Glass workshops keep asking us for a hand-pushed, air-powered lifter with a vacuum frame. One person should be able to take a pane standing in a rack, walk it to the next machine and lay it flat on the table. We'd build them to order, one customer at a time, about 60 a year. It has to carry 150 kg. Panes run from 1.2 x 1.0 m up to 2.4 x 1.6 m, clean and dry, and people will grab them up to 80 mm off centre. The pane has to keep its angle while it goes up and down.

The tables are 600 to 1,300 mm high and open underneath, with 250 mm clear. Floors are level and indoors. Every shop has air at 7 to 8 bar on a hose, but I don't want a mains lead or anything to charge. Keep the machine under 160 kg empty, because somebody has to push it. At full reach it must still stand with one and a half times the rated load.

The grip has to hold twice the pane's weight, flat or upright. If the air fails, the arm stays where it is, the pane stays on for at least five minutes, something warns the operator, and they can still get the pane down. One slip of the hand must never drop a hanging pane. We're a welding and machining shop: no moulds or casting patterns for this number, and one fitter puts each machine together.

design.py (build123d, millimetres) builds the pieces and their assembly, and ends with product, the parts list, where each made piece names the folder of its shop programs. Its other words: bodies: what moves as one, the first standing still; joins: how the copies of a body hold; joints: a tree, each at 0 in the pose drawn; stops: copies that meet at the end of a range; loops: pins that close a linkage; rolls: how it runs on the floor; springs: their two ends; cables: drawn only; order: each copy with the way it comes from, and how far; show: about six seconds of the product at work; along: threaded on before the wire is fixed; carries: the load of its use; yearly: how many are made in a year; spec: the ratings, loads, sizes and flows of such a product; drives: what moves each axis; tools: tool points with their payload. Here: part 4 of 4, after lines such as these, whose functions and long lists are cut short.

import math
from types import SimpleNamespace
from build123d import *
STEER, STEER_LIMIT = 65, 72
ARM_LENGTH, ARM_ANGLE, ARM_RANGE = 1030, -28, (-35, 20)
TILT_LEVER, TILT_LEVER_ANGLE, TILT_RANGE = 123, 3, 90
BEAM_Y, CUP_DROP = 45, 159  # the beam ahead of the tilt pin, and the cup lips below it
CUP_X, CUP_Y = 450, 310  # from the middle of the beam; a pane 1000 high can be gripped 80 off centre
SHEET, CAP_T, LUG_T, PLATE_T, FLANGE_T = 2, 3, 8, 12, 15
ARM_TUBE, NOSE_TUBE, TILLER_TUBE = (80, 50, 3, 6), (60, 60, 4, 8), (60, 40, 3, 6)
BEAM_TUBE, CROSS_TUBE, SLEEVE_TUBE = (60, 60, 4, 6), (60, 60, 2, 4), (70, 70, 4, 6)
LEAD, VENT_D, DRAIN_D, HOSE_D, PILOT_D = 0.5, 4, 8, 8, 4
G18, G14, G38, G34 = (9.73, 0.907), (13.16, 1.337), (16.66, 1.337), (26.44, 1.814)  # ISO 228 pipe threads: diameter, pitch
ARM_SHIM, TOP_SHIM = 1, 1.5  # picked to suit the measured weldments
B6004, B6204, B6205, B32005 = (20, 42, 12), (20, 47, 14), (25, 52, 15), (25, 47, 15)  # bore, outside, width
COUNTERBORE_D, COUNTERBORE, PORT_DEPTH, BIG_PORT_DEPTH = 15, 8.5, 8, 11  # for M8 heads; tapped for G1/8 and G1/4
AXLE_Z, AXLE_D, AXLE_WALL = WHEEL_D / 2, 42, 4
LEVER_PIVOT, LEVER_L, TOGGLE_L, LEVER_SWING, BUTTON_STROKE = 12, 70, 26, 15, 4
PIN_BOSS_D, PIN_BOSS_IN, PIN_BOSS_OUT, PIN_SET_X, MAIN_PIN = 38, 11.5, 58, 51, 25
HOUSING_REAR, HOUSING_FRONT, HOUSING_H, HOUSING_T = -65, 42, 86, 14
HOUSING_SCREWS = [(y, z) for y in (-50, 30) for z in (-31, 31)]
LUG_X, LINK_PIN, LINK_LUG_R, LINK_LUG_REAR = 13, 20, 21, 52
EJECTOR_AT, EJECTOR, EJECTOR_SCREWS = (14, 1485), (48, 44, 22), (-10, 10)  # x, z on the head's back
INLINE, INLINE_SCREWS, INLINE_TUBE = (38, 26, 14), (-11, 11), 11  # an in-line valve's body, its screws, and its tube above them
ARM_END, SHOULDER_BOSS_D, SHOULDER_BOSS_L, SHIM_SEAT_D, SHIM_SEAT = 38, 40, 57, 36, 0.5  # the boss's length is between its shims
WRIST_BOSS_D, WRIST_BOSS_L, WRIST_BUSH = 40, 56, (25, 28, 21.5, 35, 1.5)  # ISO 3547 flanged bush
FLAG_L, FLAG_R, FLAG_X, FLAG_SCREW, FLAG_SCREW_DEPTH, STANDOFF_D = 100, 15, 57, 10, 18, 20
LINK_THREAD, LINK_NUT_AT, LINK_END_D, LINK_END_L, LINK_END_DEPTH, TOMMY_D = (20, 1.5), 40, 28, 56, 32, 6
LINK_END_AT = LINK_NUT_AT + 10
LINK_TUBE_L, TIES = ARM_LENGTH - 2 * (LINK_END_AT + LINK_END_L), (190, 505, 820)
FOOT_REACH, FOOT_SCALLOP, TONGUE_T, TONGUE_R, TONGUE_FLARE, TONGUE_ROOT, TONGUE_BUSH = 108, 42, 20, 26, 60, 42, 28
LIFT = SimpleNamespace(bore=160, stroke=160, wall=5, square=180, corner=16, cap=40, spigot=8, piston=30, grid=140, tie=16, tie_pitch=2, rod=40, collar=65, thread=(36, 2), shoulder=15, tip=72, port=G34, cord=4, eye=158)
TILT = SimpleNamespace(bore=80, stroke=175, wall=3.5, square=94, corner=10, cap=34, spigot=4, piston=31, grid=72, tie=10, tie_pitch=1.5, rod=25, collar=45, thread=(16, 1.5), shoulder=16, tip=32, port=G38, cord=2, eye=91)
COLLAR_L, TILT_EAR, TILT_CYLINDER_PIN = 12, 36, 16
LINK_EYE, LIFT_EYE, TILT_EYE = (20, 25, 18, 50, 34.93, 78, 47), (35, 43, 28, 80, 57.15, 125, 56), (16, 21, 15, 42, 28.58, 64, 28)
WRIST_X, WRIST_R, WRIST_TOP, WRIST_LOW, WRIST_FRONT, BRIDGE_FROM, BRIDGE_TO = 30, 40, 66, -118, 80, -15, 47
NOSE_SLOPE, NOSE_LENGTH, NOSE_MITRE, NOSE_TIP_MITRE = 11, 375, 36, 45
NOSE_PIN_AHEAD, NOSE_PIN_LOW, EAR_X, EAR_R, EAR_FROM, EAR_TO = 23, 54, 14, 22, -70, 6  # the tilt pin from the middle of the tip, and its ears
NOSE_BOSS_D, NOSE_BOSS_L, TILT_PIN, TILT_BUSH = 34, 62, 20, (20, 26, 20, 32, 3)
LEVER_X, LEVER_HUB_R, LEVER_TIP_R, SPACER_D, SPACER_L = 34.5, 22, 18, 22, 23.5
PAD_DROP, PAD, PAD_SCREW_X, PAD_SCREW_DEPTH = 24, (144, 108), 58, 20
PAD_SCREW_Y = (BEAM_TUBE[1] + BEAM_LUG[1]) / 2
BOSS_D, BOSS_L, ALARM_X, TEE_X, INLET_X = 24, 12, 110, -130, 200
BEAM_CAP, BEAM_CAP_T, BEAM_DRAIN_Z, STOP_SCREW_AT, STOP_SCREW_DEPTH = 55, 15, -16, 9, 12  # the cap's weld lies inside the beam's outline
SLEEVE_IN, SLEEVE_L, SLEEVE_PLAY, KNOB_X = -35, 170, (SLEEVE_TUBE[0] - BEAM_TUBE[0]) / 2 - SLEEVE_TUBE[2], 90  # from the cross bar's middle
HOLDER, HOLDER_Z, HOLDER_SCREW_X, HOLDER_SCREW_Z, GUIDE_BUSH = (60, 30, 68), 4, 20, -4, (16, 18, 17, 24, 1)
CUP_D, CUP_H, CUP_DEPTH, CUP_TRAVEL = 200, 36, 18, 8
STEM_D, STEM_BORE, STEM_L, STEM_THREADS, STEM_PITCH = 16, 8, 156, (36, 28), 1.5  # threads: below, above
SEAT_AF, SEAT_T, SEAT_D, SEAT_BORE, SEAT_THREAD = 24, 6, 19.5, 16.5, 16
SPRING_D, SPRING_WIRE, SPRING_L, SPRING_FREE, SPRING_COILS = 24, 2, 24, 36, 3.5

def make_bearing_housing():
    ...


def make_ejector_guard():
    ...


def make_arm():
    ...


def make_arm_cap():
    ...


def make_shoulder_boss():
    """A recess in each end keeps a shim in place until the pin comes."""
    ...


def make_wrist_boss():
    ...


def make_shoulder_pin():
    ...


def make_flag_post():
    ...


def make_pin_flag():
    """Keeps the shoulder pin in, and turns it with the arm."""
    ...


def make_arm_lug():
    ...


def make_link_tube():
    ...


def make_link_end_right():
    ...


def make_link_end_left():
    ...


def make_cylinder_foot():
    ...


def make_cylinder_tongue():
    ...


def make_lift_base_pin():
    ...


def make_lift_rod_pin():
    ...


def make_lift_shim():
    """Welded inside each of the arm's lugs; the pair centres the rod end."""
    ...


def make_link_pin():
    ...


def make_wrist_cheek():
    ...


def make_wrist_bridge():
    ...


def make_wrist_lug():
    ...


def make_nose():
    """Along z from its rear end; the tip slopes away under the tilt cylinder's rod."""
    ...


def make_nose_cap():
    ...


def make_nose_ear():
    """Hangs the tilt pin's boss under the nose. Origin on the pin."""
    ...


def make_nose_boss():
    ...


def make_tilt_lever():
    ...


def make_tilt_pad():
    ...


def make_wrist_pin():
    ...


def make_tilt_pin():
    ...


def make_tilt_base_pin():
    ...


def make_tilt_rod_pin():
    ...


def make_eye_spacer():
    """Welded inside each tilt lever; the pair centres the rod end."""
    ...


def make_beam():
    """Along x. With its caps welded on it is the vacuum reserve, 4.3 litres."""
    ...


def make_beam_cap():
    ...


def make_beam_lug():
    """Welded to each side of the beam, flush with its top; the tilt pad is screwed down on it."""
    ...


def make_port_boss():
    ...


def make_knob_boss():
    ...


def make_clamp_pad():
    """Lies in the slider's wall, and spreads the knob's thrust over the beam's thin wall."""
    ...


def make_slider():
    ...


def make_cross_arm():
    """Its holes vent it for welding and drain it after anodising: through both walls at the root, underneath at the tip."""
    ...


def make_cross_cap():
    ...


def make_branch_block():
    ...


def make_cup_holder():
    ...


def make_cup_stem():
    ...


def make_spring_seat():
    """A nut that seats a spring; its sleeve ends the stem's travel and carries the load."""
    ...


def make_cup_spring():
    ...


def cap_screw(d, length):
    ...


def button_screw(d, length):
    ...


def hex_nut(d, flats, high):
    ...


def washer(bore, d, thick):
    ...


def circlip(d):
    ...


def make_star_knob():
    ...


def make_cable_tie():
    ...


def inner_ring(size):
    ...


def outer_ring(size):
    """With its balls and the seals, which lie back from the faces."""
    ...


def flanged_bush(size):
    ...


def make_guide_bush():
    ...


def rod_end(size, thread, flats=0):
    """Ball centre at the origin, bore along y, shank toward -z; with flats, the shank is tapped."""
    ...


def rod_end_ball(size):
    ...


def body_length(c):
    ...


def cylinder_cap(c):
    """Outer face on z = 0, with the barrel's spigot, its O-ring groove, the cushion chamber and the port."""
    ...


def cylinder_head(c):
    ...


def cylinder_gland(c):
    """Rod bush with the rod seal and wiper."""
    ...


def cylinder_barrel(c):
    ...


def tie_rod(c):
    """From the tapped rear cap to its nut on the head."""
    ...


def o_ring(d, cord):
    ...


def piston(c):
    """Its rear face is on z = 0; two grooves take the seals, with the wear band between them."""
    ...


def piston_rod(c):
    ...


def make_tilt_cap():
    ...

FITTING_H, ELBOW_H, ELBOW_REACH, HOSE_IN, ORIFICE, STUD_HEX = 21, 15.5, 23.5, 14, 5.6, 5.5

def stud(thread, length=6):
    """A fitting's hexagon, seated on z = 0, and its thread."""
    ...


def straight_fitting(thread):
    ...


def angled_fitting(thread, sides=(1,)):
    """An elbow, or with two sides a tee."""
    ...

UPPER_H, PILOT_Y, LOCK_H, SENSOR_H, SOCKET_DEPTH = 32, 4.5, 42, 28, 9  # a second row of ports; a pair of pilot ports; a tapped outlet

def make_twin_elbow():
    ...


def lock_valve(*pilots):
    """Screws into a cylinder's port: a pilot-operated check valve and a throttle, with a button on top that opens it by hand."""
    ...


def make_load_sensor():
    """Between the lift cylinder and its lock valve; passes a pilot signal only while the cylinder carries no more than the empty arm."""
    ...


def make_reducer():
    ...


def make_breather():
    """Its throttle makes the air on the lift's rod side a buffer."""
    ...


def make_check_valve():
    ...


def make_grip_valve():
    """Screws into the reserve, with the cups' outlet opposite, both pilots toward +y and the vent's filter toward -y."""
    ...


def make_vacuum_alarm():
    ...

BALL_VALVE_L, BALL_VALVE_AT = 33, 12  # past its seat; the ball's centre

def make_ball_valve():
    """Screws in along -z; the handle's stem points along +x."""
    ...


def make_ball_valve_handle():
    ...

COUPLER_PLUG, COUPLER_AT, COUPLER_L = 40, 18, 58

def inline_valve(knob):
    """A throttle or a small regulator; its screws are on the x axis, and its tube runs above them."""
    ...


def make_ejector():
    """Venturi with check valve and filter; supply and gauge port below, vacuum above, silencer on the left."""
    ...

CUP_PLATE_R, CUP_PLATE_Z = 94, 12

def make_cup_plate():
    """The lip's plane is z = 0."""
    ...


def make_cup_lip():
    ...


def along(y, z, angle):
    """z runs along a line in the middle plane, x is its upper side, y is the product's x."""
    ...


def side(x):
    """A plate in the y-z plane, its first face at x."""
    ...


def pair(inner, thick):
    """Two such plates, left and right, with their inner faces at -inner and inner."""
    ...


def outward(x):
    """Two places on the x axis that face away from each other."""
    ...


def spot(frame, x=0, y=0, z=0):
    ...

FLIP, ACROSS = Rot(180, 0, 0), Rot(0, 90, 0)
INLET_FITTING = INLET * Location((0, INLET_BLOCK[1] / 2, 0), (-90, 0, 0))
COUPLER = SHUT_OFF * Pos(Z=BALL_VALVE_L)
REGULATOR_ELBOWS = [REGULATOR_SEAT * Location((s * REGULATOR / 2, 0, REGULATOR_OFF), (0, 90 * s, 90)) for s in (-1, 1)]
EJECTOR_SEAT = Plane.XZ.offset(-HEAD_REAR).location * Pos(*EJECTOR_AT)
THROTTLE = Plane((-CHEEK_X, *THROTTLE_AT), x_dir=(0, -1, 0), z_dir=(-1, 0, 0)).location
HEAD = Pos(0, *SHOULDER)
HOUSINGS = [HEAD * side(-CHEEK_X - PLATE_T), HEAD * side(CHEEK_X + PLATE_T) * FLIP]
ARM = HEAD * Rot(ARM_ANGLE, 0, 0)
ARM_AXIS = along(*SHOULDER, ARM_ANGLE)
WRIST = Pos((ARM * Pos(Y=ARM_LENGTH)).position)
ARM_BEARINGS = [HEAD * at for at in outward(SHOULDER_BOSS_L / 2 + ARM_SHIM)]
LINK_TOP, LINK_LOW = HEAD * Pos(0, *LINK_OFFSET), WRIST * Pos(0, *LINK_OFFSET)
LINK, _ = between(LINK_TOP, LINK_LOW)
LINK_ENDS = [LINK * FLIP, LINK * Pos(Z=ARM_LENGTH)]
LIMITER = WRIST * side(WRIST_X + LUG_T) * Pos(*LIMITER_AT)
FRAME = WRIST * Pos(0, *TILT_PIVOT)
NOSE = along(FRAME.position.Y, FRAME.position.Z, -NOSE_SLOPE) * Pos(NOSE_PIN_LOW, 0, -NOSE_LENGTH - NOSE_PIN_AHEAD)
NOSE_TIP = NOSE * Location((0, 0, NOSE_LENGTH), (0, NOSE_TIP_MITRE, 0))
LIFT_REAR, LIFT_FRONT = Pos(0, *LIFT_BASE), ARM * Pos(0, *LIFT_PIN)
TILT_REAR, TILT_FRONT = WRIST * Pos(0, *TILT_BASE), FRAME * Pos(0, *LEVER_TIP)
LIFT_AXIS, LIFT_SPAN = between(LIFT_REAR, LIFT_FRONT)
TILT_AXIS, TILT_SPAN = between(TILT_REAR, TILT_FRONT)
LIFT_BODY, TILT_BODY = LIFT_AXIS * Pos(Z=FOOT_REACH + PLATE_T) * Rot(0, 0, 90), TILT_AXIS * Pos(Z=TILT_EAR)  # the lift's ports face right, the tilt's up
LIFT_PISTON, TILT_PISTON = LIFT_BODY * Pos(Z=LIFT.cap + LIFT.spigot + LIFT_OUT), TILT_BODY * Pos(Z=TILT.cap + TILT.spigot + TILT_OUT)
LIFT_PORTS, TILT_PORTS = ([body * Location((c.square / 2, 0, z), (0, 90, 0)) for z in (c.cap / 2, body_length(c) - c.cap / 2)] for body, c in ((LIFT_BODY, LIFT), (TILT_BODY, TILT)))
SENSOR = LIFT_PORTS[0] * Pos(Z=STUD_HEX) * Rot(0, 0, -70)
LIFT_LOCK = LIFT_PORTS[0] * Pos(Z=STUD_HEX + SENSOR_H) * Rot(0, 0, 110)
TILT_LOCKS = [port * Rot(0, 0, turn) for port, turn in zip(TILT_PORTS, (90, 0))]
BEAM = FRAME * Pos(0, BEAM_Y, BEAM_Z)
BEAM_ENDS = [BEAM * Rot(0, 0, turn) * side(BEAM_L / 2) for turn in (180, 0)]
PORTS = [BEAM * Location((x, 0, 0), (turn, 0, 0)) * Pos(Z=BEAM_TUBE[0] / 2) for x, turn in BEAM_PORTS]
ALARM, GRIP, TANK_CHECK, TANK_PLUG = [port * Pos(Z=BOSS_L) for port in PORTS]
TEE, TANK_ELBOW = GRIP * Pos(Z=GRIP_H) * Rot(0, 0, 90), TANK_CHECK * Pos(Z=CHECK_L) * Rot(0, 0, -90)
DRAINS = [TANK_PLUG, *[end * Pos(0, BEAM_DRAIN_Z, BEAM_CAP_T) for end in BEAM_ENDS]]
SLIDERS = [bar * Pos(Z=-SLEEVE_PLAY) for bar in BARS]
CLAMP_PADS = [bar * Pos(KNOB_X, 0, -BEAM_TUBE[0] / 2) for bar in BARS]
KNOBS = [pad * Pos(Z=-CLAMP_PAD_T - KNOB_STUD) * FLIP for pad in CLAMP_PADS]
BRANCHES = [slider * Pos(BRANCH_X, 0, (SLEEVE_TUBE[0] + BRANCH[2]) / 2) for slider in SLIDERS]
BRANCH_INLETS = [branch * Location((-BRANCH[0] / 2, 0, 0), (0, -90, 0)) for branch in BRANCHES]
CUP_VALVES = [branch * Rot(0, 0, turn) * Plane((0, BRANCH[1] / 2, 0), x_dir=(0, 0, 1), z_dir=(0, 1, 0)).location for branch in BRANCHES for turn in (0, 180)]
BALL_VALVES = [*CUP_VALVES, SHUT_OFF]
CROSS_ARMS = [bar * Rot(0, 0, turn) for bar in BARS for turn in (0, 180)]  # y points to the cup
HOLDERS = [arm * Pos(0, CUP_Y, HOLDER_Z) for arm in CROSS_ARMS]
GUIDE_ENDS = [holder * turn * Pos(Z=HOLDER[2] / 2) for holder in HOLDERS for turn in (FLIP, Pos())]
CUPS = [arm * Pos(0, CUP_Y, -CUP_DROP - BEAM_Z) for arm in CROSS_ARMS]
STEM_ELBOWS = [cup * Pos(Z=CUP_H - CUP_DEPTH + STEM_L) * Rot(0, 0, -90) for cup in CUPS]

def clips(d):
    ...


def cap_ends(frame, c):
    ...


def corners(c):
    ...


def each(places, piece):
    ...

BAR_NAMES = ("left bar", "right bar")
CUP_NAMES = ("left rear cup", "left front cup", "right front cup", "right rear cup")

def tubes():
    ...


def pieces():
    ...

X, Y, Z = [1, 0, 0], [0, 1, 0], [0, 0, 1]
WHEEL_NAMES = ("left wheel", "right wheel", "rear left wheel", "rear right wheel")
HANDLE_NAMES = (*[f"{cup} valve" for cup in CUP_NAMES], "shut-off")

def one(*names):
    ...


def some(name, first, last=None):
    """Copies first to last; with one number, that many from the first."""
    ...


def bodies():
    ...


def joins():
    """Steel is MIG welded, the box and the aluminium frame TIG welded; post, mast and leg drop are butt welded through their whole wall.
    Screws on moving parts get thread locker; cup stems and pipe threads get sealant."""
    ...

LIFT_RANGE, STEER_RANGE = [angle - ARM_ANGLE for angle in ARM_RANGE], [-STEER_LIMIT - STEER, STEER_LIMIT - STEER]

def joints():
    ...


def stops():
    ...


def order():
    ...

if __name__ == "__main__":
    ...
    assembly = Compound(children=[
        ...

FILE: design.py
        *each(HOUSINGS, make_bearing_housing()),  # Bearing housing
        *each([housing * Pos(*at, COUNTERBORE - HOUSING_T) * FLIP for housing in HOUSINGS for at in HOUSING_SCREWS], cap_screw(8, 16)),  # Housing screw
        *each(ARM_BEARINGS, outer_ring(B6205)),  # Arm bearing outer
        *each(ARM_BEARINGS, inner_ring(B6205)),  # Arm bearing inner
        EJECTOR_SEAT * make_ejector(),  # Ejector-1
        EJECTOR_SEAT * Pos(Z=EJECTOR[2] + SHEET) * FLIP * make_ejector_guard(),  # Ejector guard-1
        *each([EJECTOR_SEAT * Pos(0, y, EJECTOR[2] + SHEET) for y in EJECTOR_SCREWS], button_screw(5, 30)),  # Ejector screw
        THROTTLE * inline_valve(7),  # Lift throttle-1
        LIMITER * inline_valve(18),  # Tilt limiter-1
        *each([valve * Pos(x, 0, INLINE[2]) for valve in (THROTTLE, LIMITER) for x in INLINE_SCREWS], cap_screw(4, 20)),  # Valve screw
        # Arm and link
        ARM_AXIS * make_arm(),  # Arm-1
        *each([ARM_AXIS * Pos(Z=z) for z in (-ARM_END - CAP_T, ARM_LENGTH + ARM_END)], make_arm_cap()),  # Arm cap
        ARM * ACROSS * make_shoulder_boss(),  # Shoulder boss-1
        WRIST * ACROSS * make_wrist_boss(),  # Wrist boss-1
        *each([WRIST * at for at in outward(WRIST_BOSS_L / 2)], flanged_bush(WRIST_BUSH)),  # Wrist bush
        ARM * Pos(Y=FLAG_L) * ACROSS * make_flag_post(),  # Flag post-1
        *each([ARM * at for at in pair(ARM_TUBE[1] / 2, LUG_T)], make_arm_lug()),  # Arm lug
        ARM * ACROSS * make_shoulder_pin(),  # Shoulder pin-1
        *each([ARM * at for at in pair(FLAG_X, LUG_T)], make_pin_flag()),  # Pin flag
        *each([ARM * Pos(Y=y) * at for at in outward(FLAG_X + LUG_T) for y in (0, FLAG_L)], button_screw(FLAG_SCREW, 20)),  # Flag screw
        LINK * Pos(Z=LINK_END_AT + LINK_END_L) * make_link_tube(),  # Link tube-1
        LINK_ENDS[0] * Pos(Z=-LINK_END_AT) * make_link_end_right(),  # Link end right-1
        LINK_ENDS[1] * Pos(Z=-LINK_END_AT) * make_link_end_left(),  # Link end left-1
        LINK_ENDS[0] * Pos(Z=-LINK_END_AT) * hex_nut(LINK_THREAD[0], 30, 10),  # Link nut right-1
        LINK_ENDS[1] * Pos(Z=-LINK_END_AT) * hex_nut(LINK_THREAD[0], 30, 10),  # Link nut left-1
        LINK_ENDS[0] * rod_end(LINK_EYE, LINK_THREAD[0]),  # Link eye right-1
        LINK_ENDS[1] * rod_end(LINK_EYE, LINK_THREAD[0]),  # Link eye left-1
        LINK_TOP * ACROSS * rod_end_ball(LINK_EYE),  # Link ball right-1
        LINK_LOW * ACROSS * rod_end_ball(LINK_EYE),  # Link ball left-1
        *each([LINK_TOP * ACROSS, LINK_LOW * ACROSS], make_link_pin()),  # Link pin
        *each([LINK * Pos(Z=z) for z in TIES], make_cable_tie()),  # Cable tie
        # Lift cylinder
        LIFT_AXIS * Pos(Z=FOOT_REACH) * make_cylinder_foot(),  # Cylinder foot-1
        LIFT_AXIS * Plane((0, -TONGUE_T / 2, 0), x_dir=(0, 0, 1), z_dir=(0, 1, 0)).location * make_cylinder_tongue(),  # Cylinder tongue-1
        LIFT_REAR * side(-TONGUE_T / 2) * washer(MAIN_PIN, TONGUE_BUSH, TONGUE_T),  # Tongue bush-1
        *each([LIFT_AXIS * Pos(Z=FOOT_REACH) * at * FLIP for at in corners(LIFT)], cap_screw(LIFT.tie, 30)),  # Foot screw
        LIFT_BODY * cylinder_cap(LIFT),  # Lift cap-1
        cap_ends(LIFT_BODY, LIFT)[1] * cylinder_head(LIFT),  # Lift head-1
        cap_ends(LIFT_BODY, LIFT)[1] * Pos(Z=-COLLAR_L) * cylinder_gland(LIFT),  # Lift gland-1
        LIFT_BODY * Pos(Z=LIFT.cap) * cylinder_barrel(LIFT),  # Lift barrel-1
        *each([LIFT_BODY * Pos(Z=body_length(LIFT)) * at for at in corners(LIFT)], tie_rod(LIFT)),  # Lift tie rod
        *each([*[end * Pos(Z=LIFT.cap + LIFT.spigot / 2) for end in cap_ends(LIFT_BODY, LIFT)], *[LIFT_PISTON * Pos(Z=k * LIFT.piston) for k in (0.2, 0.8)]], o_ring(LIFT.bore, LIFT.cord)),  # Lift seal
        LIFT_PISTON * piston(LIFT),  # Lift piston-1
        LIFT_PISTON * piston_rod(LIFT),  # Lift rod-1
        LIFT_AXIS * Pos(Z=LIFT_SPAN - LIFT_EYE[5] - 18) * hex_nut(LIFT.thread[0], 55, 18),  # Lift rod nut-1
        LIFT_AXIS * Pos(Z=LIFT_SPAN) * rod_end(LIFT_EYE, LIFT.thread[0], 50),  # Lift eye-1
        LIFT_FRONT * ACROSS * rod_end_ball(LIFT_EYE),  # Lift ball-1
        *each([LIFT_FRONT * at for at in outward(ARM_TUBE[1] / 2 - CAP_T)], make_lift_shim()),  # Lift shim
        LIFT_PORTS[0] * make_reducer(),  # Reducer-1
        SENSOR * make_load_sensor(),  # Load sensor-1
        LIFT_LOCK * lock_valve((0, UPPER_H, HOSE_D)),  # Lift lock valve-1
        LIFT_PORTS[1] * make_breather(),  # Breather-1
        LIFT_REAR * ACROSS * make_lift_base_pin(),  # Lift base pin-1
        LIFT_FRONT * ACROSS * make_lift_rod_pin(),  # Lift rod pin-1
        # Wrist and tilt cylinder
        *each([WRIST * at for at in pair(WRIST_X, LUG_T)], make_wrist_cheek()),  # Wrist cheek
        WRIST * Pos(0, BRIDGE_FROM, WRIST_TOP) * make_wrist_bridge(),  # Wrist bridge-1
        *each([WRIST * at for at in pair(LUG_X, LUG_T)], make_wrist_lug()),  # Wrist lug
        NOSE * make_nose(),  # Nose-1
        NOSE_TIP * make_nose_cap(),  # Nose cap-1
        *each([FRAME * Rot(-NOSE_SLOPE, 0, 0) * at for at in pair(EAR_X, LUG_T)], make_nose_ear()),  # Nose ear
        FRAME * ACROSS * make_nose_boss(),  # Nose boss-1
        *each([FRAME * at for at in outward(NOSE_BOSS_L / 2)], flanged_bush(TILT_BUSH)),  # Tilt bush
        WRIST * ACROSS * make_wrist_pin(),  # Wrist pin-1
        *each([HEAD * at for at in outward(SHOULDER_BOSS_L / 2)], washer(MAIN_PIN + 0.06, 35, ARM_SHIM)),  # Arm shim
        TILT_BODY * make_tilt_cap(),  # Tilt cap-1
        cap_ends(TILT_BODY, TILT)[1] * cylinder_head(TILT),  # Tilt head-1
        cap_ends(TILT_BODY, TILT)[1] * Pos(Z=-COLLAR_L) * cylinder_gland(TILT),  # Tilt gland-1
        TILT_BODY * Pos(Z=TILT.cap) * cylinder_barrel(TILT),  # Tilt barrel-1
        *each([TILT_BODY * Pos(Z=body_length(TILT)) * at for at in corners(TILT)], tie_rod(TILT)),  # Tilt tie rod
        *each([*[end * Pos(Z=TILT.cap + TILT.spigot / 2) for end in cap_ends(TILT_BODY, TILT)], *[TILT_PISTON * Pos(Z=k * TILT.piston) for k in (0.2, 0.8)]], o_ring(TILT.bore, TILT.cord)),  # Tilt seal
        TILT_PISTON * piston(TILT),  # Tilt piston-1
        TILT_PISTON * piston_rod(TILT),  # Tilt rod-1
        TILT_AXIS * Pos(Z=TILT_SPAN - TILT_EYE[5] - 8) * hex_nut(TILT.thread[0], 24, 8),  # Tilt rod nut-1
        TILT_AXIS * Pos(Z=TILT_SPAN) * rod_end(TILT_EYE, TILT.thread[0], 24),  # Tilt eye-1
        TILT_FRONT * ACROSS * rod_end_ball(TILT_EYE),  # Tilt ball-1
        *each([TILT_FRONT * at for at in outward(LEVER_X - SPACER_L / 2)], make_eye_spacer()),  # Eye spacer
        *each(TILT_LOCKS, lock_valve((-PILOT_Y, UPPER_H, PILOT_D), (PILOT_Y, UPPER_H, PILOT_D))),  # Lock valve
        TILT_REAR * ACROSS * make_tilt_base_pin(),  # Tilt base pin-1
        TILT_FRONT * ACROSS * make_tilt_rod_pin(),  # Tilt rod pin-1
        FRAME * ACROSS * make_tilt_pin(),  # Tilt pin-1
        *each(clips(16), circlip(16)),  # Circlip 16
        *each(clips(20), circlip(20)),  # Circlip 20
        *each(clips(25), circlip(25)),  # Circlip 25
        *each(clips(35), circlip(35)),  # Circlip 35
        # Suction frame
        *each([FRAME * at for at in pair(LEVER_X, LUG_T)], make_tilt_lever()),  # Tilt lever
        FRAME * Pos(0, BEAM_Y, -PAD_DROP - LUG_T) * make_tilt_pad(),  # Tilt pad-1
        *each([BEAM * Pos(0, y, BEAM_TUBE[0] / 2) for y in (-PAD_SCREW_Y, PAD_SCREW_Y)], make_beam_lug()),  # Beam lug
        *each([FRAME * Pos(x * PAD_SCREW_X, BEAM_Y + y * PAD_SCREW_Y, -PAD_DROP) for x in (-1, 1) for y in (-1, 1)], cap_screw(10, 25)),  # Beam screw
        BEAM * make_beam(),  # Beam-1
        *each(BEAM_ENDS, make_beam_cap()),  # Beam cap
        *each([end * Location((0, BEAM_CAP / 2, STOP_SCREW_AT), (-90, 0, 0)) for end in BEAM_ENDS], cap_screw(6, 10)),  # Stop screw
        *each([port * Pos(Z=BOSS_L / 2) for port in PORTS], make_port_boss()),  # Port boss
        ALARM * make_vacuum_alarm(),  # Vacuum alarm-1
        GRIP * make_grip_valve(),  # Grip valve-1
        TANK_CHECK * make_check_valve(),  # Check valve-1
        TEE * angled_fitting(G14, (-1, 1)),  # Tee-1
        *each(DRAINS, stud(G14, 8)),  # Drain plug
        *each([REGULATOR_ELBOWS[0], TANK_ELBOW], angled_fitting(G14)),  # Elbow
        REGULATOR_ELBOWS[1] * make_twin_elbow(),  # Twin elbow-1
        *each(SLIDERS, make_slider()),  # Slider
        *each([slider * Pos(KNOB_X, 0, -(SLEEVE_TUBE[0] + BOSS_L) / 2) for slider in SLIDERS], make_knob_boss()),  # Knob boss
        *each(CLAMP_PADS, make_clamp_pad()),  # Clamp pad
        *each(KNOBS, make_star_knob()),  # Star knob
        *each(BRANCHES, make_branch_block()),  # Branch block
        *each(BRANCH_INLETS, straight_fitting(G18)),  # Small fitting
        *each(BALL_VALVES, make_ball_valve()),  # Ball valve
        *each([valve * Location((0, 0, BALL_VALVE_AT), (0, 90, 0)) for valve in BALL_VALVES], make_ball_valve_handle()),  # Ball valve handle
        *each([*[valve * Pos(Z=BALL_VALVE_L) for valve in CUP_VALVES], INLET_FITTING], straight_fitting(G14)),  # Fitting
        *each([arm * along(SLEEVE_TUBE[0] / 2, 0, 0) for arm in CROSS_ARMS], make_cross_arm()),  # Cross arm
        *each([arm * Plane.XZ.offset(HOLDER[1] / 2 - CUP_Y).location for arm in CROSS_ARMS], make_cross_cap()),  # Cross cap
        *each(HOLDERS, make_cup_holder()),  # Cup holder
        *each([holder * Location((s * HOLDER_SCREW_X, HOLDER[1] / 2 - COUNTERBORE, HOLDER_SCREW_Z), (-90, 0, 0)) for holder in HOLDERS for s in (-1, 1)], cap_screw(8, 35)),  # Holder screw
        *each(GUIDE_ENDS, make_guide_bush()),  # Guide bush
        *each([end * Pos(Z=GUIDE_BUSH[4]) for end in GUIDE_ENDS], make_cup_spring()),  # Cup spring
        *each([end * Pos(Z=GUIDE_BUSH[4] + SPRING_L + SEAT_T) * FLIP for end in GUIDE_ENDS], make_spring_seat()),  # Spring seat
        *each([end * Pos(Z=GUIDE_BUSH[4] + SPRING_L + SEAT_T) for end in GUIDE_ENDS[1::2]], hex_nut(STEM_D, 24, 8)),  # Stem nut
        *each([cup * Pos(Z=CUP_H - CUP_DEPTH) for cup in CUPS], make_cup_stem()),  # Cup stem
        *each(STEM_ELBOWS, angled_fitting(G18)),  # Stem elbow

        *each(CUPS, make_cup_plate()),  # Cup plate
        *each(CUPS, make_cup_lip()),  # Cup lip
    ])

# The rated pane takes 6.0 bar with the arm level, 6.3 at the top of the lift and 6.1 to stand it upright; at 7 bar the tilt takes it 100 off centre.
# At the longest reach the centre of gravity is 160 behind the front axle. It would take 275 kg to tip the trolley; there the lift stalls at 215 kg and 8 bar.
# For level floors, at a slow walk. Lying flat, a pane up to 1850 deep clears the lift cylinder over the whole lift, a deeper one until the arm is 6 degrees up.
PAYLOAD, SET_BAR, MOST_BAR, PUSH = 150, 7, 8, 500
LIFT_AREA, LIFT_ARM = math.pi / 4 * LIFT.bore**2, 151  # pushing; its least lever, at either end of the lift
TILT_AREA, TILT_ARM = math.pi / 4 * (TILT.bore**2 - TILT.rod**2), 100  # pulling, with the pane upright; flat, the lever is 76 and the load's 45
PANE_DROP = CUP_DROP + CUP_TRAVEL + 6  # the middle of 12 mm glass on loaded cups


def drive(name, area, lever, speed):
    """Air on the piston, less 5% for its seals, times its lever. There is no brake: lock valves in the ports shut the air in."""
    rated, peak = (int(0.95 * bar / 10 * area * lever / 1000) for bar in (SET_BAR, MOST_BAR))
    return {"joint": name.lower(), "by": one(f"{name} barrel", f"{name} piston"), "rated": rated, "peak": peak, "speed": speed, "brake": False}


def flow(start, end, bar, valve=None):
    return {"of": "air", "bar": bar, "in": start, "out": end, "bore": 5, **({"open": {valve: 0}, "shut": {valve: 90}} if valve else {})}


DRIVES = [drive("Lift", LIFT_AREA, LIFT_ARM, 10), drive("Tilt", TILT_AREA, TILT_ARM, 20)]

product = {
    "name": "Pneumatic glass manipulator with vacuum lifter, 150 kg",
    "yearly": 60,
    "pieces": pieces(),
    "bodies": bodies(),
    "joins": joins(),
    "joints": joints(),
    "stops": stops(),
    "loops": [{"between": between_, "at": spot(at), "axis": X} for between_, at in ((["link", "wrist"], LINK_LOW), (["lift rod", "arm"], LIFT_FRONT), (["tilt rod", "frame"], TILT_FRONT))],
    "springs": [{"copy": f"Cup spring-{k + 1}", "from": [BAR_NAMES[k // 4], spot(end, z=GUIDE_BUSH[4])], "to": [CUP_NAMES[k // 2], spot(end, z=GUIDE_BUSH[4] + SPRING_L)]} for k, end in enumerate(GUIDE_ENDS)],
    "rolls": {"along": Y, "wheels": [[name, f"Wheel tread-{k + 1}"] for k, name in enumerate(WHEEL_NAMES[:2])]},
    "drives": DRIVES,
    "tools": [{"on": "Beam-1", "at": spot(FRAME, 0, BEAM_Y, -CUP_DROP), "payload_kg": PAYLOAD}],
    # One rail, shop air, set to 7 bar, 400 l/min; nothing is wired. Coupling > shut-off > filter-regulator and gauge > ejector, and stop valve > manifold.
    # The stop valve vents the manifold: the lock valves shut, no release can be given, and the ejector runs on.
    # Lift lever up > throttle > lock valve in the cap's port. Down, it only pilots that valve open: the arm sinks by its weight.
    # The lift's rod side breathes through a throttle, and brakes the arm if a pane breaks.
    # Tilt lever > a lock valve in each port, each piloted from the other's line. The cap side gets 3 bar through the limiter, so the rod side stays under 10.
    # The tilt's throttles meter the air in as well as out.
    # Without air, the button on a lock valve lets the pane down through its throttle, and vents the cylinder for service.
    # Ejector, and the gauge on the panel > check valve on the beam > reserve and its alarm > grip valve > tee > coils > ball valves > stems > cups.
    # Vacuum lever forward > the grip valve opens the reserve to the cups, and stays so.
    # Vacuum lever held back > release button > load sensor, open only once the pane is set down > the grip valve shuts the reserve and vents the cups.
    "cables": tubes(),
    "order": order(),
    "show": [
        {"move": {"steer": -STEER}, "seconds": 0.8},
        {"move": {"lift": LIFT_RANGE[0], "lift lever": LEVER_SWING}, "seconds": 0.6},
        {"move": {"vacuum lever": -LEVER_SWING, "lift lever": 0}, "seconds": 0.4},
        {"move": {"lift": LIFT_RANGE[1], "lift lever": -LEVER_SWING, "vacuum lever": 0}, "seconds": 1.6},
        {"move": {"tilt": TILT_RANGE, "lift lever": 0, "tilt lever": -LEVER_SWING}, "seconds": 1.4},
        {"move": {"lift": 10, "lift lever": LEVER_SWING, "tilt lever": 0}, "seconds": 1},
        {"move": {"roll": PUSH, **{name: -math.degrees(PUSH / AXLE_Z) for name in WHEEL_NAMES[2:]}, "lift lever": 0}, "seconds": 1.4},
    ],
    "carries": [{"on": some("Cup plate", 4), "newtons": round(9.81 * PAYLOAD)}],
    "spec": {
        "grams": 116000,
        "loads": [{"in": "Manifold-1", "bar": MOST_BAR}, {"in": "Inlet block-1", "bar": 10}],
        "work": [{"drive": axis["joint"], "by": "fluid", "out": axis["joint"], "travel": travel, "newtons": round(9.81 * PAYLOAD * lever), "rated": 1000 * axis["rated"]}
                 for axis, travel, lever in zip(DRIVES, (ARM_RANGE[1] - ARM_RANGE[0], TILT_RANGE), (ARM_LENGTH, math.hypot(BEAM_Y, PANE_DROP)))],
        "flows": [
            flow(spot(COUPLER, z=COUPLER_AT + COUPLER_L - 2), spot(INLET_FITTING, z=FITTING_H - 2), 10, "shut-off"),
            flow(spot(TANK_ELBOW, ELBOW_REACH - 2, 0, ELBOW_H), spot(TEE, ELBOW_REACH - 2, 0, ELBOW_H), -0.8),
            flow(spot(BRANCH_INLETS[0], z=FITTING_H - 2), spot(CUP_VALVES[0], z=BALL_VALVE_L + FITTING_H - 2), -0.8, HANDLE_NAMES[0]),
            flow(spot(STEM_ELBOWS[0], ELBOW_REACH - 2, 0, ELBOW_H), spot(CUPS[0], z=CUP_PLATE_Z + 2), -0.8),
        ],
    },
}
